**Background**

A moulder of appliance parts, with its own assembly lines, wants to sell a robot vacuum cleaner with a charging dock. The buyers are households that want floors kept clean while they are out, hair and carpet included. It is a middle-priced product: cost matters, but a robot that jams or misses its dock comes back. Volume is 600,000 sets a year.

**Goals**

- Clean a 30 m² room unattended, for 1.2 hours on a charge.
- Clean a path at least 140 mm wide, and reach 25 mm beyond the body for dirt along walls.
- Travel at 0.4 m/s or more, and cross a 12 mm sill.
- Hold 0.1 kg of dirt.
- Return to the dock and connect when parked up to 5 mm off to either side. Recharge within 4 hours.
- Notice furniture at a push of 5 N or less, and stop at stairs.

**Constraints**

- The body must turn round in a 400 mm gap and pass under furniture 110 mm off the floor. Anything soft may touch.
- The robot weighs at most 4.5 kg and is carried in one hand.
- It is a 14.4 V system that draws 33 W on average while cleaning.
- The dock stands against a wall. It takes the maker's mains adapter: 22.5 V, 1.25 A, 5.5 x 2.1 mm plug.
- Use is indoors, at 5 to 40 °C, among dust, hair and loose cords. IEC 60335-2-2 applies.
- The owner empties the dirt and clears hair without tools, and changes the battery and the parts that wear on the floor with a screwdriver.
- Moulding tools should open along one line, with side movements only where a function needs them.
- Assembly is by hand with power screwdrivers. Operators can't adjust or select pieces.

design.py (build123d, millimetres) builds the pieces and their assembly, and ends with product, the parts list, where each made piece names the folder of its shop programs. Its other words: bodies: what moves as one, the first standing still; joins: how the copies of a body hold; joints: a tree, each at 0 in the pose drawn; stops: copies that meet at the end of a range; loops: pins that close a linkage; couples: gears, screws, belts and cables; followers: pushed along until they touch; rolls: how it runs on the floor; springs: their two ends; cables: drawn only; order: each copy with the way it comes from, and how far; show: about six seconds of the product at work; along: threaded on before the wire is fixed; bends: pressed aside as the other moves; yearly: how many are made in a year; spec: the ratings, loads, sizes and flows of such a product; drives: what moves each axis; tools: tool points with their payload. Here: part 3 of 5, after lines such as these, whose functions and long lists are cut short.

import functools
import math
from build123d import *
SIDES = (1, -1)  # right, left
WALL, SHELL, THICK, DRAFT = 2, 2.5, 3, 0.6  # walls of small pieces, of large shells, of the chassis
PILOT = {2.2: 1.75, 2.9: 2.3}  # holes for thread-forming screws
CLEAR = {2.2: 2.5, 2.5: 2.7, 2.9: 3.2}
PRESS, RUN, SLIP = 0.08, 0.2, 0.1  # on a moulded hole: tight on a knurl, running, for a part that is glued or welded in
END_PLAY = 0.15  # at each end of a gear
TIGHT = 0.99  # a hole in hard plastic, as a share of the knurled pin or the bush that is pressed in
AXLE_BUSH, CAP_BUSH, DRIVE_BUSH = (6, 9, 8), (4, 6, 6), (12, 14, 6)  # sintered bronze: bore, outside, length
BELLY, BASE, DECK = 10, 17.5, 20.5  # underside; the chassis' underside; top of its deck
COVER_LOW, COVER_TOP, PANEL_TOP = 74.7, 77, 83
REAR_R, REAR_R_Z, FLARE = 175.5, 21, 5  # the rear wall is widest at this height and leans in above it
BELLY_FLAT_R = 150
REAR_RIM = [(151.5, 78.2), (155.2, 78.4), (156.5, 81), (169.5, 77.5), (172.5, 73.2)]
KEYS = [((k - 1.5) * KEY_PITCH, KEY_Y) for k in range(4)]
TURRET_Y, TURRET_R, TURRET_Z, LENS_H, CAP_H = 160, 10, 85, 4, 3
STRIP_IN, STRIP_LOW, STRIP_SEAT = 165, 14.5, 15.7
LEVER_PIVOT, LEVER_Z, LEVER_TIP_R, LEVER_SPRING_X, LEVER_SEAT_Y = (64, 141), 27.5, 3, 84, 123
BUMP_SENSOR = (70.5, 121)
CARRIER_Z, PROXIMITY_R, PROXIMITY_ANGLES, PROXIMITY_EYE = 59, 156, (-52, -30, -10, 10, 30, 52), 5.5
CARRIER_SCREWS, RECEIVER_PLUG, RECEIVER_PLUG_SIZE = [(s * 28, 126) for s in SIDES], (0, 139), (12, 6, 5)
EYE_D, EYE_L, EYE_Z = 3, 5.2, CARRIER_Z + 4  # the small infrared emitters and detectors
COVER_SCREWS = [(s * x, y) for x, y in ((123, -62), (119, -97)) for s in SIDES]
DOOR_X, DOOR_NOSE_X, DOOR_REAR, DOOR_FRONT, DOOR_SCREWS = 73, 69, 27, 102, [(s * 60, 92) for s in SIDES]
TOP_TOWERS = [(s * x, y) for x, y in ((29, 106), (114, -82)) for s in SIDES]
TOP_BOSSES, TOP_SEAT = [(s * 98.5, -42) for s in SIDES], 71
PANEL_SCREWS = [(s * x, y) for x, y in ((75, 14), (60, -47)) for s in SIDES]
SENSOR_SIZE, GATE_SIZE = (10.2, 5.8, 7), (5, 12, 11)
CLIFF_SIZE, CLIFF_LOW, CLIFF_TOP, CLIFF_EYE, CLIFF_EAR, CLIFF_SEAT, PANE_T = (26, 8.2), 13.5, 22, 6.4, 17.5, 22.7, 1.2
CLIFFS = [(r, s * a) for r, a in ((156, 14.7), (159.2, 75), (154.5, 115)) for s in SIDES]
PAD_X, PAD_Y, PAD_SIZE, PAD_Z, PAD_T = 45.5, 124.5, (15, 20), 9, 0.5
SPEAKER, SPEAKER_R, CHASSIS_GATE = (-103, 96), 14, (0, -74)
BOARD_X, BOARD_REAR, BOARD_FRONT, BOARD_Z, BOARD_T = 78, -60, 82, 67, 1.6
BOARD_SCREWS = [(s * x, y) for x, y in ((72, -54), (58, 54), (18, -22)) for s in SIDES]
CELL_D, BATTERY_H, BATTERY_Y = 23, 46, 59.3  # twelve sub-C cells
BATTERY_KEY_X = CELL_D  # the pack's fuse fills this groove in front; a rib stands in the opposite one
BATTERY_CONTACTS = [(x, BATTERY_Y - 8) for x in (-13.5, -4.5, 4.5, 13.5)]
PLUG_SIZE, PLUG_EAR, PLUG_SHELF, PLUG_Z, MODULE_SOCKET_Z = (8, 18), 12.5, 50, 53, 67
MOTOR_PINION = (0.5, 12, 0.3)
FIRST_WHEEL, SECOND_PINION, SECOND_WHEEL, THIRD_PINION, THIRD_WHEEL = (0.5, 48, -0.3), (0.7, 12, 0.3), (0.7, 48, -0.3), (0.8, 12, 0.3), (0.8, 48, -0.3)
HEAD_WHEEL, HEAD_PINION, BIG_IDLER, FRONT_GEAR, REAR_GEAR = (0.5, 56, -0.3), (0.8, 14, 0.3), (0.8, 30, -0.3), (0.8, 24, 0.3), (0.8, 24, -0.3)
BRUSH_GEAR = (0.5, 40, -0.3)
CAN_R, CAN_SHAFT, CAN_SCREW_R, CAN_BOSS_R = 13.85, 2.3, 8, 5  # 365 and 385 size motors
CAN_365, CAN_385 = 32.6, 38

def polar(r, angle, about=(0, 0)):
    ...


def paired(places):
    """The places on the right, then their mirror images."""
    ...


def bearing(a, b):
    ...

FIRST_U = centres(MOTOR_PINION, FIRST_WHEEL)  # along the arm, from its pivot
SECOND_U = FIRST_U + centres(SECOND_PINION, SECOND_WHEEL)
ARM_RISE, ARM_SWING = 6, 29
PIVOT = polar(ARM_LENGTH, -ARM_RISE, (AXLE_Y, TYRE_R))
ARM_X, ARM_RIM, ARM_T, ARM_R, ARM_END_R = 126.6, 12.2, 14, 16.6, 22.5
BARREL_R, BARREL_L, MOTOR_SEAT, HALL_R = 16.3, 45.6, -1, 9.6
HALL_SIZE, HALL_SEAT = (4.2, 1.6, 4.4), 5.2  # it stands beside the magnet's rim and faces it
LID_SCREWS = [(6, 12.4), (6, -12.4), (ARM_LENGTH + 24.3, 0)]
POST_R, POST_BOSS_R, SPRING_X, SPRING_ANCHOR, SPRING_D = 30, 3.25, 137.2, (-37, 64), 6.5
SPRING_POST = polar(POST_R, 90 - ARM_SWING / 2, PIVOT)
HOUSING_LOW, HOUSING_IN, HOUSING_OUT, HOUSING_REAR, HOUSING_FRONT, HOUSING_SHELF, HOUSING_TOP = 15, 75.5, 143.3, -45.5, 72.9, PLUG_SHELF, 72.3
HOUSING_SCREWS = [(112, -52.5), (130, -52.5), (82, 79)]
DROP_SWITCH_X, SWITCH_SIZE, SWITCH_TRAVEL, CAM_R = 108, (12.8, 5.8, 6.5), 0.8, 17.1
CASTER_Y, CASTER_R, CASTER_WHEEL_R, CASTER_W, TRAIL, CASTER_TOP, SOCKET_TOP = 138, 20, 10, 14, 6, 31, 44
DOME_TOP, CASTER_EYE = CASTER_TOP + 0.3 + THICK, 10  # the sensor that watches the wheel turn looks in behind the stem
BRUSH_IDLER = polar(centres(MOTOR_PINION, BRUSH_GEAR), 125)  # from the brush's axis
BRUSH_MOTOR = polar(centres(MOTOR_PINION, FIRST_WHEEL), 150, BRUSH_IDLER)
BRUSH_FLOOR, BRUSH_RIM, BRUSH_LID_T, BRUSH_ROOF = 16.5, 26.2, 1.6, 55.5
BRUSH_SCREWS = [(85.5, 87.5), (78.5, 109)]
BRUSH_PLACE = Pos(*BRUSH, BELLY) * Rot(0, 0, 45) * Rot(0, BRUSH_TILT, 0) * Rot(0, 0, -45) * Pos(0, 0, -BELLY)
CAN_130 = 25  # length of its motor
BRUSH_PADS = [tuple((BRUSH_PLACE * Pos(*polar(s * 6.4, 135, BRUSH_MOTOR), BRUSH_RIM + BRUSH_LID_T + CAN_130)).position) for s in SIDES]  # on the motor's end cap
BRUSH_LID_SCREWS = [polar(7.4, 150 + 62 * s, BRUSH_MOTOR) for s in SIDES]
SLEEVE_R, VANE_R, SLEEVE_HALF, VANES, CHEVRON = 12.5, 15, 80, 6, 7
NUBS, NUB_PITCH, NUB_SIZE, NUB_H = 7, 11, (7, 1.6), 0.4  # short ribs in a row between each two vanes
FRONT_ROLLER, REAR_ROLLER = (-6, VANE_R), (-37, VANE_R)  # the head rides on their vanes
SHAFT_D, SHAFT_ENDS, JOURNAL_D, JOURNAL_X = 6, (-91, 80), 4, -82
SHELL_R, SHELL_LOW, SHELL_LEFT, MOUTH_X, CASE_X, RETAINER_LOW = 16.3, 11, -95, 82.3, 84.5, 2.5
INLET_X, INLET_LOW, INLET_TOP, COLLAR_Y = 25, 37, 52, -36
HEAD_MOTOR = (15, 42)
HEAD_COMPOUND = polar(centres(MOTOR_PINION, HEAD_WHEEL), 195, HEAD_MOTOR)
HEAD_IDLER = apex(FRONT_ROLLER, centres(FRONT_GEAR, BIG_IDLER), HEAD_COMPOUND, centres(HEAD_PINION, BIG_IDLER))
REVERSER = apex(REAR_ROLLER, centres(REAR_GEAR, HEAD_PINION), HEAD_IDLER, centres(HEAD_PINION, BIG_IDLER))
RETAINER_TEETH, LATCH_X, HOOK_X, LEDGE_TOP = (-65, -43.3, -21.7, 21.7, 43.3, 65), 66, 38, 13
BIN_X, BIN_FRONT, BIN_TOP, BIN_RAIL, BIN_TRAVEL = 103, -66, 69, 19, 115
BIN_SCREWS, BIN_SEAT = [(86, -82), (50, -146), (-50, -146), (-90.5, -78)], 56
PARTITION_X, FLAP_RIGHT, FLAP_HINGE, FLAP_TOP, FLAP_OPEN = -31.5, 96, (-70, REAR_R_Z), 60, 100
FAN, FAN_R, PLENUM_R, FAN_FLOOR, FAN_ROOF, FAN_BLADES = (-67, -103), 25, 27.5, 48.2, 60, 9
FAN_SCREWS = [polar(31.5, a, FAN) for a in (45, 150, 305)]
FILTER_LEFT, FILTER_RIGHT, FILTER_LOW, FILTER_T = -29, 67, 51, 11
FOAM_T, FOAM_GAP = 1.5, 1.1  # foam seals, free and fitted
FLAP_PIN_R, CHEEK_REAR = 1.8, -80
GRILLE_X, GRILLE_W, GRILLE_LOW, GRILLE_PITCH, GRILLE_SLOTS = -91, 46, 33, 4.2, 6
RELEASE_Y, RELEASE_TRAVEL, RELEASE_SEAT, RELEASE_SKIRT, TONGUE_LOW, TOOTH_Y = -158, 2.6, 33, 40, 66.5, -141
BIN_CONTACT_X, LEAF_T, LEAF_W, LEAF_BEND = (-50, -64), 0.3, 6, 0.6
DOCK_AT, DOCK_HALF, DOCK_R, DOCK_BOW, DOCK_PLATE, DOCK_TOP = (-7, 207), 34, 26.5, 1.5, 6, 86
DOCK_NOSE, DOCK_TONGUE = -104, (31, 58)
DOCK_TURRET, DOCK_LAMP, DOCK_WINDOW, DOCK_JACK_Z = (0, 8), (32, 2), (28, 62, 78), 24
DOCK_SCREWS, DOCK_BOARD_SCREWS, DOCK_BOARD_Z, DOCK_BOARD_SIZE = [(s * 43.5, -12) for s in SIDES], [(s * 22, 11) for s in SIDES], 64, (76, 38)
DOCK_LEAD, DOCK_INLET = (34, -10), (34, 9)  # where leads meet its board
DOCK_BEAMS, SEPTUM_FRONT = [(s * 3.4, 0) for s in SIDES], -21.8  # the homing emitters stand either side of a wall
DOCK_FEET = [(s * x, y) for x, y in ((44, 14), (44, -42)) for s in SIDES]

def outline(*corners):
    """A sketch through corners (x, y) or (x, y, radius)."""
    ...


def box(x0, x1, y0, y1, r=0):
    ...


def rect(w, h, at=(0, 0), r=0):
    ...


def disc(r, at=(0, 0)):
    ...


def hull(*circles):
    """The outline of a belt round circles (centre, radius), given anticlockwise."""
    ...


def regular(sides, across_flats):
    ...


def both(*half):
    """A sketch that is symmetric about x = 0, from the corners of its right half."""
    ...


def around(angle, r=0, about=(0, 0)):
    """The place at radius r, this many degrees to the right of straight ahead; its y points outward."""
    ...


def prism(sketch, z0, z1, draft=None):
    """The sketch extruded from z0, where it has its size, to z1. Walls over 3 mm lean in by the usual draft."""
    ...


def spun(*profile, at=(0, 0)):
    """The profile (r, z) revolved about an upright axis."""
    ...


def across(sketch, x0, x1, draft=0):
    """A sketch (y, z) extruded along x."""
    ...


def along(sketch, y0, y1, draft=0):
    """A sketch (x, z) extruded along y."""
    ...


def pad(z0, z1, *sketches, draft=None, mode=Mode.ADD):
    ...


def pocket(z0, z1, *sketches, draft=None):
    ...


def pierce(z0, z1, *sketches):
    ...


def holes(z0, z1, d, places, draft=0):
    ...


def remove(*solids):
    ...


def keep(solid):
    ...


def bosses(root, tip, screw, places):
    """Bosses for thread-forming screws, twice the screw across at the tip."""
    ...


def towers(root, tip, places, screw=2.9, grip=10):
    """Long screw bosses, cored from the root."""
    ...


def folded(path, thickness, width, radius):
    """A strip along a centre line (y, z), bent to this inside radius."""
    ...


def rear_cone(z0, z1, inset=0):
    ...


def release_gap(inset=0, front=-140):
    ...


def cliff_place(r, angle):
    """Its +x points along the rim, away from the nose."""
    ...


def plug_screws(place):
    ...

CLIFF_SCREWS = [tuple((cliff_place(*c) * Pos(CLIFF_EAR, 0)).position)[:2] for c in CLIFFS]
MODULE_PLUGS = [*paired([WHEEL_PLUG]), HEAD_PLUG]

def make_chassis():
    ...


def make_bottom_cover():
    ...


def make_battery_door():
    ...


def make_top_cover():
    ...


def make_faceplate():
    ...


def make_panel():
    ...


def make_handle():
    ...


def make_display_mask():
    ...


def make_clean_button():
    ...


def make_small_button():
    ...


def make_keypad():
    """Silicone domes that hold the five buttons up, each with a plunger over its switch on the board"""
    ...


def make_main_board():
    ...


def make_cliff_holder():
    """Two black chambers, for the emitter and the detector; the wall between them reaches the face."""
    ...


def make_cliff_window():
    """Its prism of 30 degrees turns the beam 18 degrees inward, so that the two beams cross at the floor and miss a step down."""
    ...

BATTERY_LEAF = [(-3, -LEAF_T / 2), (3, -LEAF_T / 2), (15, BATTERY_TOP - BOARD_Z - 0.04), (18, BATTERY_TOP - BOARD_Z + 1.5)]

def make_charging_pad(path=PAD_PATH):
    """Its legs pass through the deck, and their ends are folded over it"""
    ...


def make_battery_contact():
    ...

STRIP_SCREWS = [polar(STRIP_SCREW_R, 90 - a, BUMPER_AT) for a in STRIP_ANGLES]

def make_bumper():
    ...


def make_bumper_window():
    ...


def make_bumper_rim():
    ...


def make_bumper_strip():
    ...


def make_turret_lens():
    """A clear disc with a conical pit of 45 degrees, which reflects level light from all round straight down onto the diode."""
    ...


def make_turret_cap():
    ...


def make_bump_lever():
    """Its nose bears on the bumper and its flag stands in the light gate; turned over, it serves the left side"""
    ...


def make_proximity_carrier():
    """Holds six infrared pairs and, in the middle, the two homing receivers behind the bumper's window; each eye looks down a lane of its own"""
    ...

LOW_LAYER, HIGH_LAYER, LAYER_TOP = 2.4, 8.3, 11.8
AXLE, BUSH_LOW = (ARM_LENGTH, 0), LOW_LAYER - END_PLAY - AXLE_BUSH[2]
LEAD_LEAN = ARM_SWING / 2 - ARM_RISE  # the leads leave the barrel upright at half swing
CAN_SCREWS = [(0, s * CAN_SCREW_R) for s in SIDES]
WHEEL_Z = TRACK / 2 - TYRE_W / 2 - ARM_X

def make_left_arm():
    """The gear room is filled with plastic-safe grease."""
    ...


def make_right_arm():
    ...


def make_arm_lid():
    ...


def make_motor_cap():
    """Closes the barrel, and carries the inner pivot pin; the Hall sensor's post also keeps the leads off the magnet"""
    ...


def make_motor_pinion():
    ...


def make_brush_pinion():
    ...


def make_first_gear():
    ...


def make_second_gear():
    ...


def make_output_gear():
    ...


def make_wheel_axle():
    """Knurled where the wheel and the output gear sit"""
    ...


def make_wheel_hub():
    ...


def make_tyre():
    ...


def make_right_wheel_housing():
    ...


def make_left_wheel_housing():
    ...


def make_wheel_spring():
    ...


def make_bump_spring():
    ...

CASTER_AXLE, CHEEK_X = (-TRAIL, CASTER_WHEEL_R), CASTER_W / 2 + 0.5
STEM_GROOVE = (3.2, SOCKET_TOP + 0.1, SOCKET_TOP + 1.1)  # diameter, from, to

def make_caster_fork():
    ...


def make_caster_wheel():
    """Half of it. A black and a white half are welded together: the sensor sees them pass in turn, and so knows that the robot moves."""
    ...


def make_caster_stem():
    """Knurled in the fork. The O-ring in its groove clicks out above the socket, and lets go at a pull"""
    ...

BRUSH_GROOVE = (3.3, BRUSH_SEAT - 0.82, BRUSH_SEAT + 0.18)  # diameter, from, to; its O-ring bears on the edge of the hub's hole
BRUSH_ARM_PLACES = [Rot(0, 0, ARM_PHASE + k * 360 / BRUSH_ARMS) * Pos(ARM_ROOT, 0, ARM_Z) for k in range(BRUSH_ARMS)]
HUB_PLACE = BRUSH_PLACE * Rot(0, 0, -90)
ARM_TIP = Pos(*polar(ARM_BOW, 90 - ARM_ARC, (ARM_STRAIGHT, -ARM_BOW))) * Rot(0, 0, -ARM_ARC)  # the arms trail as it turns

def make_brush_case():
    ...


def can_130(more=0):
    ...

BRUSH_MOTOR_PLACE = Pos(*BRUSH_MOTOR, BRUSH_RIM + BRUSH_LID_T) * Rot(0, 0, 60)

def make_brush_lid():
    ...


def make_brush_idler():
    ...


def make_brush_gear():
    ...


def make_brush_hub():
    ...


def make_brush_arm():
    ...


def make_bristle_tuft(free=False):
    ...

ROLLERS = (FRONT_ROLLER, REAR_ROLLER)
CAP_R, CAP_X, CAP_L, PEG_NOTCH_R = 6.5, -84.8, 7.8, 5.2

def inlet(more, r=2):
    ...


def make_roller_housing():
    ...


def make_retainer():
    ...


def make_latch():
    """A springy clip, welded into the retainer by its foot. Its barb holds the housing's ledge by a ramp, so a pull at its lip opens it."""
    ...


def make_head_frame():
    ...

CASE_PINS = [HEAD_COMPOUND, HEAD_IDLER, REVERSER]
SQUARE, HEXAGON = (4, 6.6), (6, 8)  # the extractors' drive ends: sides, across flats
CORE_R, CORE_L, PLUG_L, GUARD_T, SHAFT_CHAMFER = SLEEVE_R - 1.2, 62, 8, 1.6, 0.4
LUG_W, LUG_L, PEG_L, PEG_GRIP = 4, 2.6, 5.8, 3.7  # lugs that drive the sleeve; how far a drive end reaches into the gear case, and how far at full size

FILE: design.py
@functools.cache
def make_extractor_sleeve():
    twist = math.degrees(SLEEVE_HALF * math.tan(math.radians(CHEVRON)) / SLEEVE_R)
    vane = outline(polar(SLEEVE_R - 0.5, -3.5), polar(VANE_R - 0.03, 5), polar(VANE_R - 0.03, 8.5), polar(SLEEVE_R - 0.5, 3.5))
    leg = Solid.extrude_linear_with_rotation(vane, (0, 0, 0), (0, 0, SLEEVE_HALF - 0.5), twist)
    nub = Rot(0, 90, 0) * Rot(0, 0, -CHEVRON) * prism(rect(*NUB_SIZE), SLEEVE_R - 0.2, SLEEVE_R + NUB_H, 40)
    row = [Rot(0, 0, 180 / VANES + twist * z / SLEEVE_HALF) * Pos(0, 0, z) * nub for z in ((k + 0.5) * NUB_PITCH for k in range(NUBS))]
    with BuildPart() as sleeve:
        pad(-SLEEVE_HALF, SLEEVE_HALF, disc(SLEEVE_R), draft=0)
        with PolarLocations(0, VANES, 10):
            add(leg + leg.mirror(Plane.XY))
            add(row + [solid.mirror(Plane.XY) for solid in row])
        pierce(-SLEEVE_HALF, SLEEVE_HALF, disc(CORE_R))
        for s in SIDES:
            pierce(s * SLEEVE_HALF, s * (SLEEVE_HALF - LUG_L - 0.3), rect(LUG_W + SLIP, 2 * VANE_R))
    return sleeve.part


def make_foam_core():
    with BuildPart() as core:
        pad(0, CORE_L, disc(CORE_R) - disc((SHAFT_D - PRESS) / 2), draft=0)
    return core.part


def make_extractor_shaft():
    """Knurled under both end caps"""
    (left, right), r, small, c = SHAFT_ENDS, SHAFT_D / 2, JOURNAL_D / 2, SHAFT_CHAMFER
    with BuildPart() as shaft:
        add(spun((0, left), (small - c, left), (small, left + c), (small, JOURNAL_X), (r - c, JOURNAL_X), (r, JOURNAL_X + c), (r, right - c), (r - c, right), (0, right)))
    return shaft.part


def extractor_end(peg=None):
    """A plug for the sleeve, with a hair guard; z from the sleeve's end outward."""
    with BuildPart() as end:
        pad(0, GUARD_T, disc(SLEEVE_R + 0.8))
        pad(0, -PLUG_L, disc(CORE_R + 0.05))
        pad(0, -LUG_L, disc(SLEEVE_R) & rect(LUG_W, 2 * VANE_R))
        pocket(-PLUG_L, 0, disc(CORE_R - 1.6))
        pad(0, -PLUG_L, disc(SHAFT_D / 2 + 1.9))
        holes(-PLUG_L, 0 if peg else GUARD_T, SHAFT_D - PRESS, [(0, 0)])
        holes(-PLUG_L, 2 - PLUG_L, SHAFT_D + 0.5, [(0, 0)], 8)
        if peg:
            # its tip tapers, so that the extractor can be tilted in and out
            mouth = CASE_X - SLEEVE_HALF
            pad(GUARD_T, mouth + PEG_GRIP, regular(*peg), draft=0)
            pad(mouth + PEG_GRIP, mouth + PEG_L, regular(*peg), draft=10)
            pocket(mouth + PEG_L, GUARD_T, disc(1.7))
    return end.part


def make_square_drive_end():
    return extractor_end(SQUARE)


def make_hex_drive_end():
    return extractor_end(HEXAGON)


def make_idle_end():
    return extractor_end()


def make_bearing_cap():
    """Round, so that it goes in any way up. The shaft's end bears on its floor, which keeps the drive end in its socket."""
    with BuildPart() as cap:
        pad(CAP_L / 2, CAP_L, disc(CAP_R))
        pad(CAP_L / 2, 0, disc(CAP_R))
        holes(CAP_L - CAP_BUSH[2], CAP_L, CAP_BUSH[1] * TIGHT, [(0, 0)])
        holes(SHAFT_ENDS[0] - END_PLAY - CAP_X + CAP_L, CAP_L, JOURNAL_D + 0.6, [(0, 0)])
    return cap.part


# ---------------------------------------------------------------- bin

GRILLE_GAPS = [rect(GRILLE_W, 2.3, (GRILLE_X, GRILLE_LOW + k * GRILLE_PITCH), 1) for k in range(GRILLE_SLOTS)]
GRILLE_INSIDE = -122


def bin_outline(inset=0, half=BIN_X, front=BIN_FRONT):
    knee = -5.2 - 1.41 * inset
    return both((half - inset, front - inset), (half - inset, knee - half + inset), (150, knee - 150), (150, -190))


def plenum(more=0):
    r = PLENUM_R + more
    return hull((FAN, r), ((FILTER_RIGHT - 3, FAN[1] - PLENUM_R + 3), 3 + more), ((FILTER_RIGHT - 3, FAN[1] + PLENUM_R - 3), 3 + more))


def filter_outline(more=0):
    return box(FILTER_LEFT - more, FILTER_RIGHT + more, FAN[1] - PLENUM_R - more, FAN[1] + PLENUM_R + more, 3 + more)


def door_tab(more=0):
    return rect(18 + 2 * more, 12 + 2 * more, (FILTER_RIGHT, FAN[1]), 2)


def flap_bearings():
    return [across(disc(FLAP_PIN_R + RUN / 2, FLAP_HINGE), x - 3, x + 1.4) for x in (PARTITION_X, FLAP_RIGHT + 1.5)]


def make_bin_top():
    low, ceiling = REAR_R_Z, BIN_TOP - SHELL
    channel = lambda more: box(-6.3 - more, 6.3 + more, RELEASE_Y, TOOTH_Y + 6.3 + more)
    dent = lambda more: rect(16 + 2 * more, 20 + 2 * more, (FILTER_RIGHT + 12, FAN[1]), 3 + more)
    stem = (0, RELEASE_Y)
    with BuildPart() as top:
        add(rear_cone(low, BIN_TOP) & prism(bin_outline(), low, BIN_TOP))
        # what hangs from the roof: filter well, fan roof, partition, the flap's cheek, the finger dent, the release's well, bosses
        hanging = [prism(plenum(3.3), BIN_TOP, ceiling - 2), prism(plenum(WALL), BIN_TOP, FAN_ROOF), prism(filter_outline(WALL), BIN_TOP, FILTER_LOW - WALL),
                   prism(box(PARTITION_X - 1.3, PARTITION_X + 1.3, -180, BIN_FRONT), BIN_TOP, low), prism(box(FLAP_RIGHT + 0.2, FLAP_RIGHT + 2.8, CHEEK_REAR, BIN_FRONT), BIN_TOP, low),
                   prism(dent(SHELL), BIN_TOP, ceiling - 6),
                   prism(channel(1.8), BIN_TOP, TONGUE_LOW - RELEASE_TRAVEL - 1.8), prism(disc(8.3, stem), BIN_TOP, RELEASE_SEAT - WALL),
                   *(prism(disc(3, p), BIN_SEAT, BIN_TOP, -1) for p in BIN_SCREWS), *(prism(disc(2.4, p), FAN_FLOOR + 1.8, BIN_TOP, -1) for p in FAN_SCREWS)]
        remove((rear_cone(low, ceiling, SHELL) & prism(bin_outline(SHELL), low, BIN_TOP)).cut(*hanging))
        pierce(BIN_TOP, ceiling, plenum(1.3), door_tab(0.3))
        pocket(BIN_TOP, ceiling - 4, dent(0))
        pocket(BIN_TOP, FAN_ROOF + WALL, plenum())
        pocket(BIN_TOP, FILTER_LOW, filter_outline())
        pierce(FILTER_LOW - WALL, FILTER_LOW, *(rect(19.5, 45, (FILTER_LEFT + 15 + 22 * k, FAN[1]), 2) for k in range(4)))
        holes(FAN_ROOF, FAN_ROOF + WALL, 24, [FAN])
        pocket(BIN_TOP, TONGUE_LOW - RELEASE_TRAVEL, channel(0))
        pocket(BIN_TOP, RELEASE_SEAT, disc(6.6, stem))
        holes(RELEASE_SEAT - WALL, RELEASE_SEAT, 4.3, [stem])
        holes(BIN_SEAT, ceiling, PILOT[2.9], BIN_SCREWS)
        holes(FAN_FLOOR, FAN_ROOF, PILOT[2.2], FAN_SCREWS)
        # the flap's opening, the lip that it shuts on, its bearings, the terminals' notches, the exhaust slats
        pocket(low, FLAP_TOP, box(PARTITION_X + 1.4, FLAP_RIGHT, BIN_FRONT - 4, BIN_FRONT + 1))
        pad(FLAP_TOP - 1.7, FLAP_TOP + 1, box(PARTITION_X, FLAP_RIGHT - 8, BIN_FRONT - WALL - 2, BIN_FRONT - WALL - 0.02))
        pad(FLAP_TOP + 1, ceiling + 1, box(PARTITION_X, FLAP_RIGHT - 8, BIN_FRONT - WALL - 2.1, BIN_FRONT - WALL), draft=-DRAFT)
        pierce(low, low + 0.7, *(rect(LEAF_W + 0.1, 6, (x, BIN_FRONT - 1)) for x in BIN_CONTACT_X))
        remove(*flap_bearings(), *(along(gap, GRILLE_INSIDE, -REAR_R) for gap in GRILLE_GAPS))
        # the lead-in along its upper front edge
        remove(across(outline((BIN_FRONT, BIN_TOP - 1.3), (BIN_FRONT, BIN_TOP + 0.2), (BIN_FRONT - 3.4, BIN_TOP + 0.2)), -BIN_X, BIN_X))
    return top.part


def make_bin_floor():
    top, half, front = REAR_R_Z, BIN_X - 4, FLAP_HINGE[0] + 1.4
    dish = lambda inset, z=top: spun((0, BELLY + inset), (BELLY_FLAT_R - 0.2 * inset, BELLY + inset), (REAR_R - inset, top - 1.8 + 0.6 * inset), (REAR_R - inset, z), (0, z))
    with BuildPart() as floor:
        add(dish(0) & prism(bin_outline(0, half, front), top, BELLY))
        remove((dish(SHELL) & prism(bin_outline(SHELL, half, front), top, BELLY)) - prism(box(PARTITION_X - 1, PARTITION_X + 1, -180, BIN_FRONT), top, BELLY, -DRAFT))
        add([prism(disc(4.9, p), BIN_SEAT, BELLY, -DRAFT) & dish(1, BIN_TOP) for p in BIN_SCREWS])
        # the flange that rides on the bottom cover's rails, and closes the front beside the flap
        pad(BIN_RAIL, top, both((BIN_X, BIN_FRONT), (BIN_X, -109.2), (half - 1, -104.2), (half - 1, front - 1)))
        remove(*(across(outline((BIN_FRONT + 0.2, BIN_RAIL + 1.2), (BIN_FRONT + 0.2, BIN_RAIL - 0.1), (BIN_FRONT - 3, BIN_RAIL - 0.1)), s * (half + 0.1), s * (BIN_X + 1)) for s in SIDES))
        pocket(top, top - 4.3, box(PARTITION_X + 1.2, FLAP_RIGHT + 0.3, front - 6, BIN_FRONT + 1))
        pocket(BIN_SEAT - WALL, BELLY, *(disc(3.15, p) for p in BIN_SCREWS), draft=-DRAFT)
        holes(BIN_SEAT - WALL, BIN_SEAT, CLEAR[2.9], BIN_SCREWS)
        remove(*flap_bearings())
    return floor.part


def make_bin_flap():
    """The emptying door, with the dirt inlet; a spring finger at its side clicks behind the bin's cheek"""
    (y, z), left, right, top = FLAP_HINGE, PARTITION_X + 2.1, FLAP_RIGHT - 0.7, FLAP_TOP - 0.2
    r, root = BIN_FRONT - y, BIN_FRONT - WALL
    with BuildPart() as flap:
        add(across(box(BIN_FRONT - WALL, BIN_FRONT, z, top) + ((disc(r, FLAP_HINGE) - disc(r - WALL, FLAP_HINGE)) & box(y, y + 9, z - 9, z)), left, right))
        for x, way in ((left, -1), (right, 1)):
            add(across(outline((y - 2, z - 2.2), (y + 2.4, z - 2.4), (y + 2.4, z + 2.6), (y - 2, z + 2.4)), x - way * 3, x))
            add(across(disc(FLAP_PIN_R, FLAP_HINGE), x, x + way * 3.2))
        finger = outline((right - 1.4, root), (right, root), (right + 0.15, CHEEK_REAR + 1), (right + 0.9, CHEEK_REAR + 0.1), (right + 2.2, CHEEK_REAR - 0.8), (right + 2.2, CHEEK_REAR - 1.2), (right - 0.2, CHEEK_REAR - 4.5), (right - 1.1, CHEEK_REAR - 4.5))
        add(prism(finger, 40, top, 0) & along(box(right - 5, right + 5, top - 13, top - 4), root, CHEEK_REAR - 5, 1))
        remove(along(inlet(0), BIN_FRONT + 1, BIN_FRONT - 3))
    return flap.part


def make_filter_door():
    ceiling = BIN_TOP - SHELL
    with BuildPart() as door:
        pad(BIN_TOP, ceiling, plenum(1.1) + door_tab(), draft=1)
        # the skirt carries the seal; over the filter it goes on down and holds the filter's frame
        pad(ceiling, FILTER_LOW + FILTER_T + SLIP, plenum(-FOAM_GAP) - plenum(-FOAM_GAP - 1.5))
        pierce(FILTER_LOW + FILTER_T, ceiling - 3, box(FAN[0] - 40, FILTER_LEFT + 4, -140, BIN_FRONT))
    return door.part


def make_fan_case():
    inside = FAN_FLOOR + 1.8
    with BuildPart() as case:
        pad(FAN_FLOOR, inside, disc(PLENUM_R + 1.2, FAN), *(hull((polar(24, bearing(FAN, p), FAN), 4), (p, 2.7)) for p in FAN_SCREWS), draft=2)
        # a low rim only: the impeller blows all round into the shut room behind the exhaust slats
        pad(inside, inside + 2.5, disc(PLENUM_R + 1, FAN) - disc(PLENUM_R - 1, FAN), draft=1)
        holes(FAN_FLOOR, inside, 2 * CAN_BOSS_R + 0.1, [FAN])
        holes(FAN_FLOOR, inside, CLEAR[2.5], [(FAN[0] + x, FAN[1] + y) for x, y in CAN_SCREWS])
        holes(FAN_FLOOR, inside, CLEAR[2.2], FAN_SCREWS)
    return case.part


def make_impeller():
    """Backward-curved blades on a disc; z from the motor's face"""
    low, top = 4.3, FAN_ROOF - FAN_FLOOR - 0.5
    blade = (disc(17.7, (6, -16)) - disc(16.3, (6, -16))) & (disc(FAN_R - 0.4) - disc(10)) & box(0, 30, -14, 10)
    with BuildPart() as impeller:
        pad(low, low + 1.3, disc(FAN_R))
        pad(low + 1.3, top, *(Rot(0, 0, k * 360 / FAN_BLADES) * blade for k in range(FAN_BLADES)), draft=1.2)
        add(spun((0, 2.8), (2.8, 2.8), (3, low), (4.4, low + 1.3), (2.6, 8), (2.4, 9), (0, 9)))
        holes(0, 9, CAN_SHAFT * TIGHT, [(0, 0)])
    return impeller.part


def make_bin_release():
    stem, skirt = (0, RELEASE_Y), REAR_RIM[-1][1] - 0.6
    with BuildPart() as release:
        add(spun(*REAR_RIM, (172.5, skirt), (170.4, skirt), (168.3, 75.7), (157.8, 78.6), (156.4, 76.4), (151.5, 76.2)))
        keep(prism(release_gap(0.7), skirt, 85, 1))
        # the cross-ribbed guide, long enough for a press at the cap's end, the post for its screw, the tongue with the catch
        under_cap = spun((140, BELLY), (175, BELLY), (175, 75), (157.4, 79.6), (155.6, 77.4), (140, 77.2))
        add(prism(rect(13, WALL, stem) + rect(WALL, 13, stem), 80, RELEASE_SKIRT) & under_cap)
        add(prism(disc(2, stem), RELEASE_SEAT - WALL, 80, -DRAFT) & under_cap)
        holes(RELEASE_SEAT - WALL, RELEASE_SEAT + 8, PILOT[2.2] + 0.08, [stem], DRAFT)
        rib = outline((RELEASE_Y + 5.3, TONGUE_LOW), (-147, TONGUE_LOW), (-147, BIN_TOP), (-150.6, BIN_TOP), (-150.9, 77.2), (RELEASE_Y + 5.2, 77.2))
        add(across(rib, -3, 3) & prism(box(-2.1, 2.1, RELEASE_Y, TOOTH_Y), 77.2, TONGUE_LOW, 1))
        pad(BIN_TOP, TONGUE_LOW, box(-6, 6, -150.4, TOOTH_Y + 6), draft=1)
        add(across(outline((TOOTH_Y, BIN_TOP), (TOOTH_Y + 5, BIN_TOP), (TOOTH_Y + 1.2, BIN_TOP + 2.3), (TOOTH_Y, BIN_TOP + 2.3)), -5, 5))
    return release.part


def clip_path(wall, grip, inner, *outer):
    """A strip that straddles the lower edge of a wall: from the tip of its inner leg, round the edge, and on."""
    half, low = (wall + LEAF_T) / 2 - grip, -0.55
    return [(half, inner), (half, low), (-half, low), *((-half - y, z) for y, z in outer)]


BIN_TERMINAL = clip_path(SHELL, 0, 14, (0, 26))  # the bin's floor shuts it in
BIN_LEAF = clip_path(WALL, 0.15, 9, (0, 4), (2.92, 13), (1.8, 15.5))


def make_bin_terminal():
    with BuildPart() as terminal:
        add(folded(BIN_TERMINAL, LEAF_T, LEAF_W, LEAF_BEND))
    return terminal.part


def make_bin_contact():
    with BuildPart() as contact:
        add(folded(BIN_LEAF, LEAF_T, LEAF_W, LEAF_BEND))
    return contact.part


# ---------------------------------------------------------------- dock

DOCK_CONTACT_Y = PAD_Y - DOCK_AT[1]
DOCK_LEAF_T, DOCK_LEAF_W, DOCK_LEAF_BEND = 0.4, 10, 2
DOCK_LEAF = [*((y, DOCK_PLATE - WALL - DOCK_LEAF_T / 2) for y in (33, 12)), (0, PAD_Z + 0.05), (-8, DOCK_PLATE - 1.5)]  # trodden on, its tip meets the floor before it takes a set
DOCK_INLAY, DOCK_PEGS = DOCK_TOP - 1.6, (25, 30)


def dock_outline(inset=0):
    """A slot that is bowed round the robot."""
    r, bow = DOCK_R - inset, DOCK_HALF ** 2 / (2 * DOCK_BOW)
    centre, half = (0, DOCK_BOW / 2 - bow), math.degrees(math.asin(DOCK_HALF / bow))
    arc = lambda radius, way: Edge.make_three_point_arc(*(polar(radius, 90 + way * half * f, centre) for f in (-1, 0, 1)))
    end = lambda way: Edge.make_three_point_arc(*(polar(r, 90 + way * (half + turn), polar(bow, 90 + way * half, centre)) for turn in (0, 90, 180)))
    face = Face(Wire([arc(bow + r, 1), end(1), arc(bow - r, -1), end(-1)]))
    return face if face.normal_at().Z > 0 else -face


def dock_window_room(more=0, front=-40):
    half, low, top = DOCK_WINDOW
    return along(box(-half - more, half + more, low - more, top + more, 4), front, SEPTUM_FRONT - 0.45)


def dock_base_outline(inset):
    inner, outer = DOCK_TONGUE
    return dock_outline(inset - 4) + both((inner + inset, -44 + inset, 12), (inner + inset, DOCK_NOSE + inset, 6 - inset), (outer - inset, DOCK_NOSE + inset, 6 - inset), (outer - inset, -5))


def make_dock_base(staked=True):
    ceiling = DOCK_PLATE - WALL
    pegs = [(s * PAD_X, DOCK_CONTACT_Y + y) for s in SIDES for y in DOCK_PEGS]
    ramp = lambda drop: across(outline((DOCK_NOSE - 1, -3), (DOCK_NOSE - 1, 3 - drop), (DOCK_NOSE + 11, DOCK_PLATE - drop), (40, DOCK_PLATE - drop), (40, -3)), -70, 70)
    with BuildPart() as base:
        add(prism(dock_base_outline(0), 0.5, DOCK_PLATE) & ramp(0))
        remove(prism(dock_base_outline(WALL), 0.5, DOCK_PLATE) & ramp(WALL))
        pad(DOCK_PLATE, DOCK_PLATE + 2.5, dock_outline(SHELL + 0.2) - dock_outline(SHELL + 1.7))
        pad(ceiling, 3, *(disc(5.5, p) for p in DOCK_FEET))
        pad(ceiling, 0.5, *(rect(1.4, 66, (x, -8)) for x in (-22, 22)))
        pierce(ceiling, DOCK_PLATE, *(rect(12, 22, (s * PAD_X, DOCK_CONTACT_Y + 1), 1) for s in SIDES), *(disc(4, p) for p in paired([DOCK_LEAD])))
        # pegs that are heat staked over the contacts
        pad(ceiling, ceiling - DOCK_LEAF_T - (0 if staked else 1.8), *(disc(0.95, p) for p in pegs))
        if staked:
            pad(ceiling - DOCK_LEAF_T, ceiling - DOCK_LEAF_T - 0.6, *(disc(1.65, p) for p in pegs))
        holes(ceiling, DOCK_PLATE, CLEAR[2.9], DOCK_SCREWS)
    return base.part


def make_dock_tower():
    ceiling = DOCK_INLAY - WALL
    with BuildPart() as tower:
        pad(DOCK_PLATE, DOCK_TOP, dock_outline())
        fillet(tower.edges().group_by(Axis.Z)[-1], 2.5)
        pocket(DOCK_PLATE, ceiling, dock_outline(SHELL))
        pierce(DOCK_TOP, DOCK_INLAY, dock_outline(4.4))
        towers(DOCK_INLAY, DOCK_PLATE, DOCK_SCREWS, grip=14)
        bosses(ceiling + 0.5, DOCK_BOARD_Z + BOARD_T, 2.2, DOCK_BOARD_SCREWS)
        holes(DOCK_BOARD_Z, DOCK_INLAY, PILOT[2.2], DOCK_BOARD_SCREWS)
        holes(ceiling, DOCK_INLAY, 9, [DOCK_TURRET, DOCK_LAMP])
        # the wall between the homing beams: they overlap only 9 degrees either side of the centre line
        pad(DOCK_BOARD_Z + BOARD_T + SLIP, ceiling, box(-0.65, 0.65, SEPTUM_FRONT, DOCK_BEAMS[0][1] - 3), draft=-DRAFT)
        remove(dock_window_room(), across(disc(4.1, (-DOCK_BOW / 2, DOCK_JACK_Z)), 50, 70))
    return tower.part


def make_dock_top():
    foot = DOCK_TOP + 4
    with BuildPart() as top:
        pad(DOCK_INLAY, DOCK_TOP, dock_outline(4.7))
        add(spun((0, DOCK_TOP), (TURRET_R + 2.5, DOCK_TOP), (TURRET_R + 0.2, DOCK_TOP + 1.6), (TURRET_R, foot), (0, foot), at=DOCK_TURRET))
        pocket(DOCK_INLAY, foot - THICK, disc(TURRET_R - 1.7, DOCK_TURRET))
        pierce(foot, foot - 0.8, disc(TURRET_R - 1.5, DOCK_TURRET))
        holes(DOCK_INLAY, foot, 5 + SLIP, [DOCK_TURRET])
        holes(DOCK_INLAY, DOCK_TOP, 3 + SLIP, [DOCK_LAMP])
        pocket(DOCK_TOP, DOCK_TOP - 0.5, disc(3, DOCK_LAMP), draft=55)
    return top.part


def make_dock_window():
    with BuildPart() as window:
        pad(DOCK_PLATE, DOCK_TOP, dock_outline())
        pocket(DOCK_PLATE, DOCK_TOP, dock_outline(SHELL))
        keep(dock_window_room(0.03))
    return window.part


def make_dock_board():
    with BuildPart() as board:
        pad(0, BOARD_T, rect(*DOCK_BOARD_SIZE, r=3))
        holes(0, BOARD_T, 2.4, DOCK_BOARD_SCREWS)
    return board.part


def make_dock_contact():
    with BuildPart() as contact:
        add(folded(DOCK_LEAF, DOCK_LEAF_T, DOCK_LEAF_W, DOCK_LEAF_BEND))
        holes(0, DOCK_PLATE, 2, [(0, y) for y in DOCK_PEGS])
    return contact.part


# ---------------------------------------------------------------- bought parts

CAN_TAIL, MAGNET_Z = 6.9, MOTOR_SEAT - CAN_365 - 6.1

def make_screw(d, length, head, height, point):
    with BuildPart() as screw:
        add(spun((0, -length), (point[0] / 2, -length), (d / 2, point[1] - length), (d / 2, 0), (head / 2, 0), (head / 2, 0.55 * height), (0.33 * head, height), (0, height)))
        pierce(height, 0.45 * height, rect(0.55 * head, 0.13 * head) + rect(0.13 * head, 0.55 * head))
    return screw.part


def make_tapping_screw(d, length):
    return make_screw(d, length, *{2.2: (4.2, 1.83), 2.9: (5.5, 2.41)}[d], (0.2 * d, 0.8 * d))


def make_motor_screw(length):
    return make_screw(2.5, length, 5, 2.1, (1.9, 0.3))


def make_dowel(d, length):
    with BuildPart() as pin:
        add(spun((0, 0), (0.4 * d, 0), (d / 2, 0.1 * d), (d / 2, length - 0.1 * d), (0.4 * d, length), (0, length)))
    return pin.part


def make_bush(bore, outside, length):
    with BuildPart() as bush:
        add(spun((bore / 2 + 0.03, 0), (outside / 2 - 0.3, 0), (outside / 2, 0.3), (outside / 2, length - 0.3), (outside / 2 - 0.3, length), (bore / 2 + 0.03, length)))
    return bush.part


def make_washer():
    with BuildPart() as washer:
        pad(0, 0.5, disc(3) - disc(1.35))
    return washer.part


def make_can_motor(length):
    """The fixed part of a round brushed motor; its face is z = 0."""
    with BuildPart() as can:
        add(spun((0, -length - 2.5), (CAN_BOSS_R, -length - 2.5), (CAN_BOSS_R, -length), (CAN_R, -length, 0.6), (CAN_R, 0, 1), (CAN_BOSS_R, 0), (CAN_BOSS_R, 2.3), (0, 2.3)))
        pierce(-5, 3 - length, disc(9.3))
        holes(-length - 3, 3, CAN_SHAFT + 0.04, [(0, 0)])
        holes(-4.5, 0, 2.5, CAN_SCREWS)
    return can.part


def make_armature(length, tail=2.4, shaft=CAN_SHAFT, r=9, out=9):
    with BuildPart() as rotor:
        pad(-length - tail, out, disc(shaft / 2), draft=0)
        pad(-5.1, 3.1 - length, disc(r), draft=0)
    return rotor.part


def make_flat_motor():
    with BuildPart() as can:
        pad(0, CAN_130, can_130(), draft=0)
        pad(0, -1.6, disc(3))
        pad(CAN_130, CAN_130 + 2, disc(5))
        pierce(5, CAN_130 - 3, disc(6.3))
        holes(-2, CAN_130 + 2, 2.04, [(0, 0)])
    return can.part


def make_encoder_magnet():
    with BuildPart() as magnet:
        pad(0, 3, disc(8) - disc((CAN_SHAFT - 0.04) / 2))
    return magnet.part


def make_block(w, d, h):
    with BuildPart() as block:
        pad(0, h, rect(w, d), draft=0)
    return block.part


def make_drop_switch():
    with BuildPart() as switch:
        pad(0, SWITCH_SIZE[2], rect(*SWITCH_SIZE[:2]), draft=0)
        pierce(0, 2.5, rect(1.4, 3.1))
    return switch.part


def make_switch_plunger():
    """As the arm's cam holds it in."""
    with BuildPart() as plunger:
        add(across(rect(2.9, 3.5, (0, PIVOT[1] + CAM_R + 0.02 - HOUSING_SHELF + WALL + 1.75), 1), -0.6, 0.6))
    return plunger.part


def make_reflex_sensor():
    """Its two lenses look along -z."""
    w, d, h = SENSOR_SIZE
    with BuildPart() as sensor:
        pad(1.5, h, rect(w, d), draft=0)
        pad(0, 1.5, rect(1.2, d), *(disc(1.5, (s * 2.6, 0)) for s in SIDES))
    return sensor.part


def make_light_gate():
    with BuildPart() as gate:
        pad(0, GATE_SIZE[2], rect(*GATE_SIZE[:2]), draft=0)
        pierce(3.2, GATE_SIZE[2], rect(8, 3))
    return gate.part


def make_diode(d, height):
    with BuildPart() as diode:
        add(spun((0, 0), (d / 2 + 0.4, 0), (d / 2 + 0.4, 1), (d / 2, 1), (d / 2, height, d / 2 - 0.15), (0, height)))
        pad(0, -4, rect(3, 0.5), draft=0)
    return diode.part


def make_speaker():
    with BuildPart() as speaker:
        add(spun((SPEAKER_R - 1.5, 0), (SPEAKER_R, 0), (SPEAKER_R, 3), (7, 4), (7, 6), (0, 6), (0, 1.5), (6, 1.8)))
    return speaker.part


def make_piezo():
    with BuildPart() as piezo:
        pad(0, 0.3, disc(10))
        pad(0.3, 0.6, disc(7))
    return piezo.part


def make_battery():
    cells = [((k - 2.5) * CELL_D, s * CELL_D / 2) for k in range(6) for s in SIDES]
    with BuildPart() as pack:
        pad(0.3, BATTERY_H - 0.2, rect(5 * CELL_D, 1.6 * CELL_D) + rect(5.6 * CELL_D, CELL_D) + [disc(CELL_D / 2 + 0.3, p) for p in cells] + rect(CELL_D, CELL_D, (BATTERY_KEY_X, CELL_D / 2)), draft=0)
        # its two pull tabs, folded flat
        pad(0, 0.3, *(rect(18, 1.5 * CELL_D, (s * 2 * CELL_D, 0), 4) for s in SIDES))
        pad(BATTERY_H - 0.2, BATTERY_H, *(rect(LEAF_W + 1.5, 12, (x, y - BATTERY_Y + BATTERY_LEAF[2][0])) for x, y in BATTERY_CONTACTS))
    return pack.part


def make_filter():
    with BuildPart() as cassette:
        pad(0, FILTER_T, filter_outline(-FOAM_GAP - 0.13) - filter_outline(-2.8), draft=0)
        pad(3, FILTER_T + 3.5, rect(14, 1.5, ((FILTER_LEFT + FILTER_RIGHT) / 2, FAN[1])), draft=0)
        left, right, pleats = FILTER_LEFT + 2, FILTER_RIGHT - 2, 23
        ridge = [(left + k * (right - left) / (2 * pleats), 1 + (FILTER_T - 3) * (k % 2)) for k in range(2 * pleats + 1)]
        add(along(outline(*ridge, *((x, z + 1.4) for x, z in reversed(ridge))), FAN[1] - PLENUM_R + 2, FAN[1] + PLENUM_R - 2))
    return cassette.part


def make_filter_seal():
    with BuildPart() as seal:
        pad(3, 8, filter_outline(FOAM_T - FOAM_GAP - 0.13) - filter_outline(-FOAM_GAP - 0.13), draft=0)
    return seal.part


def make_door_seal():
    with BuildPart() as seal:
        pad(BIN_TOP - SHELL, BIN_TOP - SHELL - 3, plenum(FOAM_T - FOAM_GAP) - plenum(-FOAM_GAP))
    return seal.part


def make_o_ring():
    with BuildPart() as ring:
        Torus(STEM_GROOVE[0] / 2 + 0.35, 0.35)
    return ring.part


def connector_body(low, top):
    pad(low, top, rect(*PLUG_SIZE), draft=0)
    pad(0, 1.5, rect(5, 2 * PLUG_EAR + 5.4, r=2))
    holes(0, 1.5, CLEAR[2.2], plug_screws((0, 0)))


def make_module_plug():
    with BuildPart() as plug:
        connector_body(-4, 3.5)
        add(along(both((0.8, 3.5), (0.8, 8.7), (0.4, 9.5)), -6.9, 6.9))
    return plug.part


def make_module_socket():
    with BuildPart() as socket:
        connector_body(-10, 5.5)
        pierce(-10, -4, rect(2.2, 14.4))
        pocket(-10, -9, rect(4, 16.2), draft=40)
    return socket.part


def make_contact_pin():
    """As the motor presses it in; its collar lies under the roof."""
    tip = BRUSH_PADS[0][2] - BRUSH_ROOF + 0.02
    with BuildPart() as pin:
        add(spun((0, tip), (0.5, tip, 0.4), (0.5, -0.4), (1.4, -0.4), (1.4, 0), (1, 0), (1, 6), (0, 6)))
    return pin.part


def make_jack():
    with BuildPart() as jack:
        add(spun((0, -13), (3.25, -13), (3.25, -8), (4, -8), (4, 0), (5, 0), (5, 2), (2.85, 2), (2.85, -7), (1, -7), (1, 1), (0, 1)))
    return jack.part


def make_jack_nut():
    with BuildPart() as nut:
        pad(0, 4, regular(6, 13) - disc(4), draft=0)
    return nut.part


def make_foot():
    with BuildPart() as foot:
        add(spun((0, -3), (4.2, -3), (5, 0), (0, 0)))
    return foot.part


# ---------------------------------------------------------------- where the pieces go

FLIP = Rot(180, 0, 0)
ARMS = [Plane((s * ARM_X, *PIVOT), x_dir=(0, *polar(1, 180 - ARM_RISE)), z_dir=(s, 0, 0)).location for s in SIDES]
LEVERS = [Pos(s * LEVER_PIVOT[0], LEVER_PIVOT[1], LEVER_Z) * Rot(0, 90 - 90 * s, 0) for s in SIDES]
CAPS = [arm * Pos(0, 0, -BARREL_L) * Rot(0, 0, 90 + 90 * s - s * LEAD_LEAN) for s, arm in zip(SIDES, ARMS)]
CASE = Plane.YZ.offset(CASE_X).location
CASTER = Pos(0, CASTER_Y)
DOCK = Pos(*DOCK_AT)
JACK_X = DOCK_HALF + DOCK_R - 0.2
PIEZO_SLOPE = bearing((-28, INLET_TOP + WALL), (-7, 32))
PIEZO = Pos(0, -17.5, (INLET_TOP + WALL + 32) / 2) * Rot(PIEZO_SLOPE, 0, 0)


def on_x(x, place, way=1):
    """A place (y, z) at x whose z points along x."""
    return Plane((x, *place), x_dir=(0, 1, 0), z_dir=(way, 0, 0)).location


def cliff_eye(cliff, side):
    return cliff_place(*cliff) * Pos(side * CLIFF_EYE, 0, CLIFF_TOP + 1) * FLIP


def carrier_eye(angle, side):
    return around(angle, PROXIMITY_R - 1) * Pos(side * PROXIMITY_EYE, 0, EYE_Z) * Rot(-90, 0, 0)


def meshing(angle, gear, at, other, other_at):
    """The angle of a tooth of the other gear, if the first has one at this angle."""
    line = bearing(at, other_at)
    return (line + 180 + ((line - angle) * gear[1] / 360 + 0.5) * 360 / other[1]) % (360 / other[1])


HEAD_PINION_TURN = meshing(180 / HEAD_WHEEL[1], HEAD_WHEEL, HEAD_COMPOUND, MOTOR_PINION, HEAD_MOTOR)
IDLER_TURN = meshing(0, HEAD_PINION, HEAD_COMPOUND, BIG_IDLER, HEAD_IDLER)
REVERSER_TURN = meshing(IDLER_TURN, BIG_IDLER, HEAD_IDLER, HEAD_PINION, REVERSER)
ROLLER_TURNS = [meshing(IDLER_TURN, BIG_IDLER, HEAD_IDLER, FRONT_GEAR, FRONT_ROLLER), meshing(REVERSER_TURN, HEAD_PINION, REVERSER, REAR_GEAR, REAR_ROLLER)]
EXTRACTORS = [on_x(0, p) * Rot(0, 0, turn) for p, turn in zip(ROLLERS, ROLLER_TURNS)]
BRUSH_IDLER_TURN = meshing(0, BRUSH_GEAR, (0, 0), MOTOR_PINION, BRUSH_IDLER)
BRUSH_PINION_TURN = meshing(180 / FIRST_WHEEL[1] + BRUSH_IDLER_TURN, FIRST_WHEEL, BRUSH_IDLER, MOTOR_PINION, BRUSH_MOTOR)

if __name__ == "__main__":
    long_screw, short_screw, door_screw = make_tapping_screw(2.9, 9.5), make_tapping_screw(2.2, 6.5), make_tapping_screw(2.9, 13)
    medium_screw, case_screw = make_tapping_screw(2.2, 9.5), make_tapping_screw(2.2, 22)
    motor_screw, short_motor_screw = make_motor_screw(6), make_motor_screw(5)
    pins = {size: make_dowel(*size) for size in ((2, 12), (2, 14), (3, 8), (3, 10), (3, 12), (3, 14), (3, 20), (4, 8))}
    can_365, motor_pinion, caster_half = make_can_motor(CAN_365), make_motor_pinion(), make_caster_wheel()
    lens, cap, eye = make_turret_lens(), make_turret_cap(), make_diode(EYE_D, EYE_L)
    copies = lambda piece, places: [place * piece for place in places]
    spring_way = Vector(0, SPRING_ANCHOR[0] - SPRING_POST[0], SPRING_ANCHOR[1] - SPRING_POST[1]).normalized()
    fan = Pos(*FAN, FAN_FLOOR)
    head_motor = CASE * Pos(*HEAD_MOTOR) * Rot(0, 0, 195)
    assembly = Compound(children=[
        Pos() * make_chassis(),  # Chassis-1
        Pos() * make_bottom_cover(),  # Bottom cover-1
        Pos() * make_battery_door(),  # Battery door-1
        Pos() * make_top_cover(),  # Top cover-1
        Pos() * make_faceplate(),  # Faceplate-1
        Pos() * make_panel(),  # Panel-1
        Pos() * make_handle(),  # Handle-1
        Pos() * make_display_mask(),  # Display mask-1
        Pos() * make_clean_button(),  # Clean button-1
        *copies(make_small_button(), [Pos(*p) for p in KEYS]),  # Small button
        Pos() * make_keypad(),  # Keypad-1
        Pos(0, 0, BOARD_Z) * make_main_board(),  # Main board-1
        Pos(0, BATTERY_Y, BELLY + SHELL) * make_battery(),  # Battery-1
        *copies(make_battery_contact(), [Pos(*p, BOARD_Z) for p in BATTERY_CONTACTS]),  # Battery contact
        *copies(make_charging_pad(), [Pos(s * PAD_X, PAD_Y, PAD_Z) for s in SIDES]),  # Charging pad
        *copies(make_cliff_holder(), [cliff_place(*c) for c in CLIFFS]),  # Cliff holder
        *copies(make_cliff_window(), [cliff_place(*c) * Pos(0, 0, CLIFF_LOW) * Rot(0, 0, turn) for c in CLIFFS for turn in (0, 180)]),  # Cliff window
        *copies(eye, [cliff_eye(c, 1) for c in CLIFFS]),  # Cliff sensor
        *copies(eye, [cliff_eye(c, -1) for c in CLIFFS]),  # Cliff emitter
        Pos(0, CASTER_Y - CASTER_EYE, CASTER_TOP - 1.2) * make_reflex_sensor(),  # Caster sensor-1
        Pos(*SPEAKER, DECK) * make_speaker(),  # Speaker-1
        Pos() * make_proximity_carrier(),  # Proximity carrier-1
        *copies(eye, [carrier_eye(a, 1) for a in PROXIMITY_ANGLES]),  # Proximity sensor
        *copies(eye, [carrier_eye(a, -1) for a in PROXIMITY_ANGLES]),  # Proximity emitter
        *copies(eye, [carrier_eye(0, s) for s in SIDES]),  # Homing receiver
        Pos(*RECEIVER_PLUG, CARRIER_Z + WALL) * make_block(*RECEIVER_PLUG_SIZE),  # Receiver plug-1
        *copies(long_screw, [Pos(*p, BASE - WALL) * FLIP for p in COVER_SCREWS]),  # Cover screw
        *copies(door_screw, [Pos(*p, BASE - 3.8) * FLIP for p in DOOR_SCREWS]),  # Door screw
        *copies(long_screw, [Pos(*p, TOP_SEAT + 1.6) for p in TOP_TOWERS + TOP_BOSSES]),  # Top screw
        *copies(short_screw, [Pos(*p, COVER_LOW - 1.8) * FLIP for p in PANEL_SCREWS]),  # Panel screw
        *copies(short_screw, [Pos(*p, BOARD_Z + BOARD_T) for p in BOARD_SCREWS]),  # Board screw
        *copies(long_screw, [Pos(*p, CARRIER_Z + WALL) for p in CARRIER_SCREWS]),  # Carrier screw
        *copies(short_screw, [Pos(*p, CLIFF_SEAT + 1.5) for p in CLIFF_SCREWS]),  # Cliff screw
        *copies(make_module_socket(), [Pos(*p, MODULE_SOCKET_Z) for p in MODULE_PLUGS]),  # Module socket
        *copies(make_module_plug(), [Pos(*p, PLUG_Z) for p in MODULE_PLUGS]),  # Module plug
        *copies(short_screw, [Pos(*q, MODULE_SOCKET_Z + 1.5) for p in MODULE_PLUGS for q in plug_screws(p)]),  # Socket screw
        *copies(short_screw, [Pos(*q, PLUG_Z + 1.5) for p in MODULE_PLUGS for q in plug_screws(p)]),  # Plug screw
        *copies(make_contact_pin(), [Pos(*p[:2], BRUSH_ROOF) for p in BRUSH_PADS]),  # Contact pin

        Pos() * make_bumper(),  # Bumper-1
        Pos() * make_bumper_window(),  # Bumper window-1
        Pos() * make_bumper_rim(),  # Bumper rim-1
        Pos() * make_bumper_strip(),  # Bumper strip-1
        *copies(short_screw, [Pos(*p, STRIP_SEAT) * FLIP for p in STRIP_SCREWS]),  # Strip screw
        *copies(lens, [Pos(0, TURRET_Y, TURRET_Z), DOCK * Pos(*DOCK_TURRET, DOCK_TOP + 4)]),  # Turret lens
        *copies(cap, [Pos(0, TURRET_Y, TURRET_Z + LENS_H), DOCK * Pos(*DOCK_TURRET, DOCK_TOP + 4 + LENS_H)]),  # Turret cap
        Pos(0, TURRET_Y, TURRET_Z - THICK - 1) * make_diode(5, 3.9),  # Infrared receiver-1
        *copies(make_bump_lever(), LEVERS),  # Bump lever
        *copies(make_bump_spring(), [Pos(s * LEVER_SPRING_X, LEVER_SEAT_Y, LEVER_Z) * Rot(-90, 0, 0) for s in SIDES]),  # Bump spring
        *copies(make_light_gate(), [Pos(*p, DECK) for p in paired([BUMP_SENSOR])]),  # Bump sensor
        *copies(make_washer(), [*(Pos(*p, LEVER_Z + 3.2) for p in paired([LEVER_PIVOT])), Pos(0, RELEASE_Y, RELEASE_SEAT - WALL - 0.5)]),  # Washer
        *copies(short_screw, [Pos(*p, LEVER_Z + 3.7) for p in paired([LEVER_PIVOT])]),  # Lever screw

        Pos() * make_right_wheel_housing(),  # Right wheel housing-1
        Pos() * make_left_wheel_housing(),  # Left wheel housing-1
        ARMS[0] * make_right_arm(),  # Right arm-1
        ARMS[1] * make_left_arm(),  # Left arm-1
        *copies(make_arm_lid(), ARMS),  # Arm lid
        *copies(make_motor_cap(), CAPS),  # Motor cap
        *copies(make_block(*HALL_SIZE), [p * Pos(0, HALL_R, HALL_SEAT) for p in CAPS]),  # Hall sensor
        *copies(can_365, [arm * Pos(0, 0, MOTOR_SEAT) for arm in ARMS]),  # Wheel motor
        *copies(make_armature(CAN_365, CAN_TAIL), [arm * Pos(0, 0, MOTOR_SEAT) for arm in ARMS]),  # Wheel armature
        *copies(make_encoder_magnet(), [arm * Pos(0, 0, MAGNET_Z) for arm in ARMS]),  # Encoder magnet
        *copies(motor_pinion, [*(arm * Pos(0, 0, LOW_LAYER) for arm in ARMS), CASE * Pos(*HEAD_MOTOR, LOW_LAYER + 0.2) * Rot(0, 0, HEAD_PINION_TURN)]),  # Motor pinion
        *copies(make_first_gear(), [arm * Pos(FIRST_U, 0, LOW_LAYER) for arm in ARMS]),  # First gear
        *copies(make_second_gear(), [arm * Pos(SECOND_U, 0, LAYER_TOP) * FLIP for arm in ARMS]),  # Second gear
        *copies(make_output_gear(), [arm * Pos(*AXLE, LOW_LAYER) for arm in ARMS]),  # Output gear
        *copies(make_bush(*AXLE_BUSH), [arm * Pos(*AXLE, BUSH_LOW) for arm in ARMS]),  # Axle bush
        *copies(make_wheel_axle(), [arm * Pos(*AXLE, WHEEL_Z) for arm in ARMS]),  # Wheel axle
        *copies(make_wheel_hub(), [arm * Pos(*AXLE, WHEEL_Z) for arm in ARMS]),  # Wheel hub
        *copies(make_tyre(), [arm * Pos(*AXLE, WHEEL_Z) for arm in ARMS]),  # Tyre
        *copies(pins[2, 14], [arm * Pos(FIRST_U, 0) for arm in ARMS]),  # First gear pin
        *copies(pins[3, 14], [*(arm * Pos(SECOND_U, 0) for arm in ARMS), *(CASE * Pos(*p) for p in CASE_PINS)]),  # Gear pin
        *copies(pins[4, 8], [on_x(s * x, PIVOT, s) for s in SIDES for x in (HOUSING_IN + 0.2, HOUSING_OUT - 8.1)]),  # Pivot pin
        *copies(pins[3, 12], [on_x(s * (HOUSING_OUT - 12.6), SPRING_ANCHOR, s) for s in SIDES]),  # Spring pin
        *copies(make_wheel_spring(), [Plane(Vector(s * SPRING_X, *SPRING_POST) + 1.8 * spring_way, z_dir=spring_way).location for s in SIDES]),  # Wheel spring
        *copies(make_drop_switch(), [Pos(s * DROP_SWITCH_X, PIVOT[0], HOUSING_SHELF - WALL) for s in SIDES]),  # Drop switch
        *copies(make_switch_plunger(), [Pos(s * DROP_SWITCH_X, PIVOT[0], HOUSING_SHELF - WALL) for s in SIDES]),  # Switch plunger
        *copies(motor_screw, [arm * Pos(*p, WALL) for arm in ARMS for p in CAN_SCREWS]),  # Wheel motor screw
        *copies(medium_screw, [arm * Pos(*p, ARM_RIM - 0.3) for arm in ARMS for p in LID_SCREWS]),  # Lid screw
        *copies(long_screw, [Pos(*p, HOUSING_LOW) * FLIP for p in paired(HOUSING_SCREWS)]),  # Housing screw

        CASTER * make_caster_fork(),  # Caster fork-1
        CASTER * make_caster_stem(),  # Caster stem-1
        CASTER * Pos(0, 0, sum(STEM_GROOVE[1:]) / 2) * make_o_ring(),  # Caster ring-1
        CASTER * on_x(0, CASTER_AXLE) * Rot(0, 0, 180) * caster_half,  # Caster wheel-1
        CASTER * on_x(0, CASTER_AXLE) * caster_half,  # Caster wheel white-1
        CASTER * on_x(-10, CASTER_AXLE) * pins[3, 20],  # Caster pin-1

        BRUSH_PLACE * make_brush_case(),  # Brush case-1
        BRUSH_PLACE * make_brush_lid(),  # Brush lid-1
        BRUSH_PLACE * BRUSH_MOTOR_PLACE * make_flat_motor(),  # Brush motor-1
        BRUSH_PLACE * BRUSH_MOTOR_PLACE * FLIP * make_armature(CAN_130, 1.9, 2, 6, 7.4),  # Brush armature-1
        BRUSH_PLACE * Pos(*BRUSH_MOTOR, BRUSH_RIM - 5.4) * Rot(0, 0, BRUSH_PINION_TURN) * make_brush_pinion(),  # Brush pinion-1
        BRUSH_PLACE * Pos(*BRUSH_IDLER, BRUSH_RIM - 0.3) * Rot(0, 0, BRUSH_IDLER_TURN) * FLIP * make_brush_idler(),  # Brush idler-1
        BRUSH_PLACE * Pos(*BRUSH_IDLER, BRUSH_RIM + BRUSH_LID_T - 12) * pins[2, 12],  # Brush pin-1
        BRUSH_PLACE * make_brush_gear(),  # Brush gear-1
        HUB_PLACE * make_brush_hub(),  # Brush hub-1
        *copies(make_brush_arm(), [HUB_PLACE * p for p in BRUSH_ARM_PLACES]),  # Brush arm
        *copies(make_bristle_tuft(), [HUB_PLACE * p * ARM_TIP for p in BRUSH_ARM_PLACES]),  # Bristle tuft
        BRUSH_PLACE * Pos(0, 0, sum(BRUSH_GROOVE[1:]) / 2) * make_o_ring(),  # Brush ring-1
        *copies(short_screw, [BRUSH_PLACE * Pos(*p, BRUSH_FLOOR) * FLIP for p in BRUSH_LID_SCREWS]),  # Brush lid screw
        *copies(long_screw, [Pos(*p, BASE - 2.5) * FLIP for p in BRUSH_SCREWS]),  # Brush case screw

        Pos() * make_head_frame(),  # Head frame-1
        Pos() * make_roller_housing(),  # Roller housing-1
        Pos() * make_retainer(),  # Retainer-1
        *copies(make_latch(), [on_x(s * LATCH_X, (0, 0)) for s in SIDES]),  # Latch
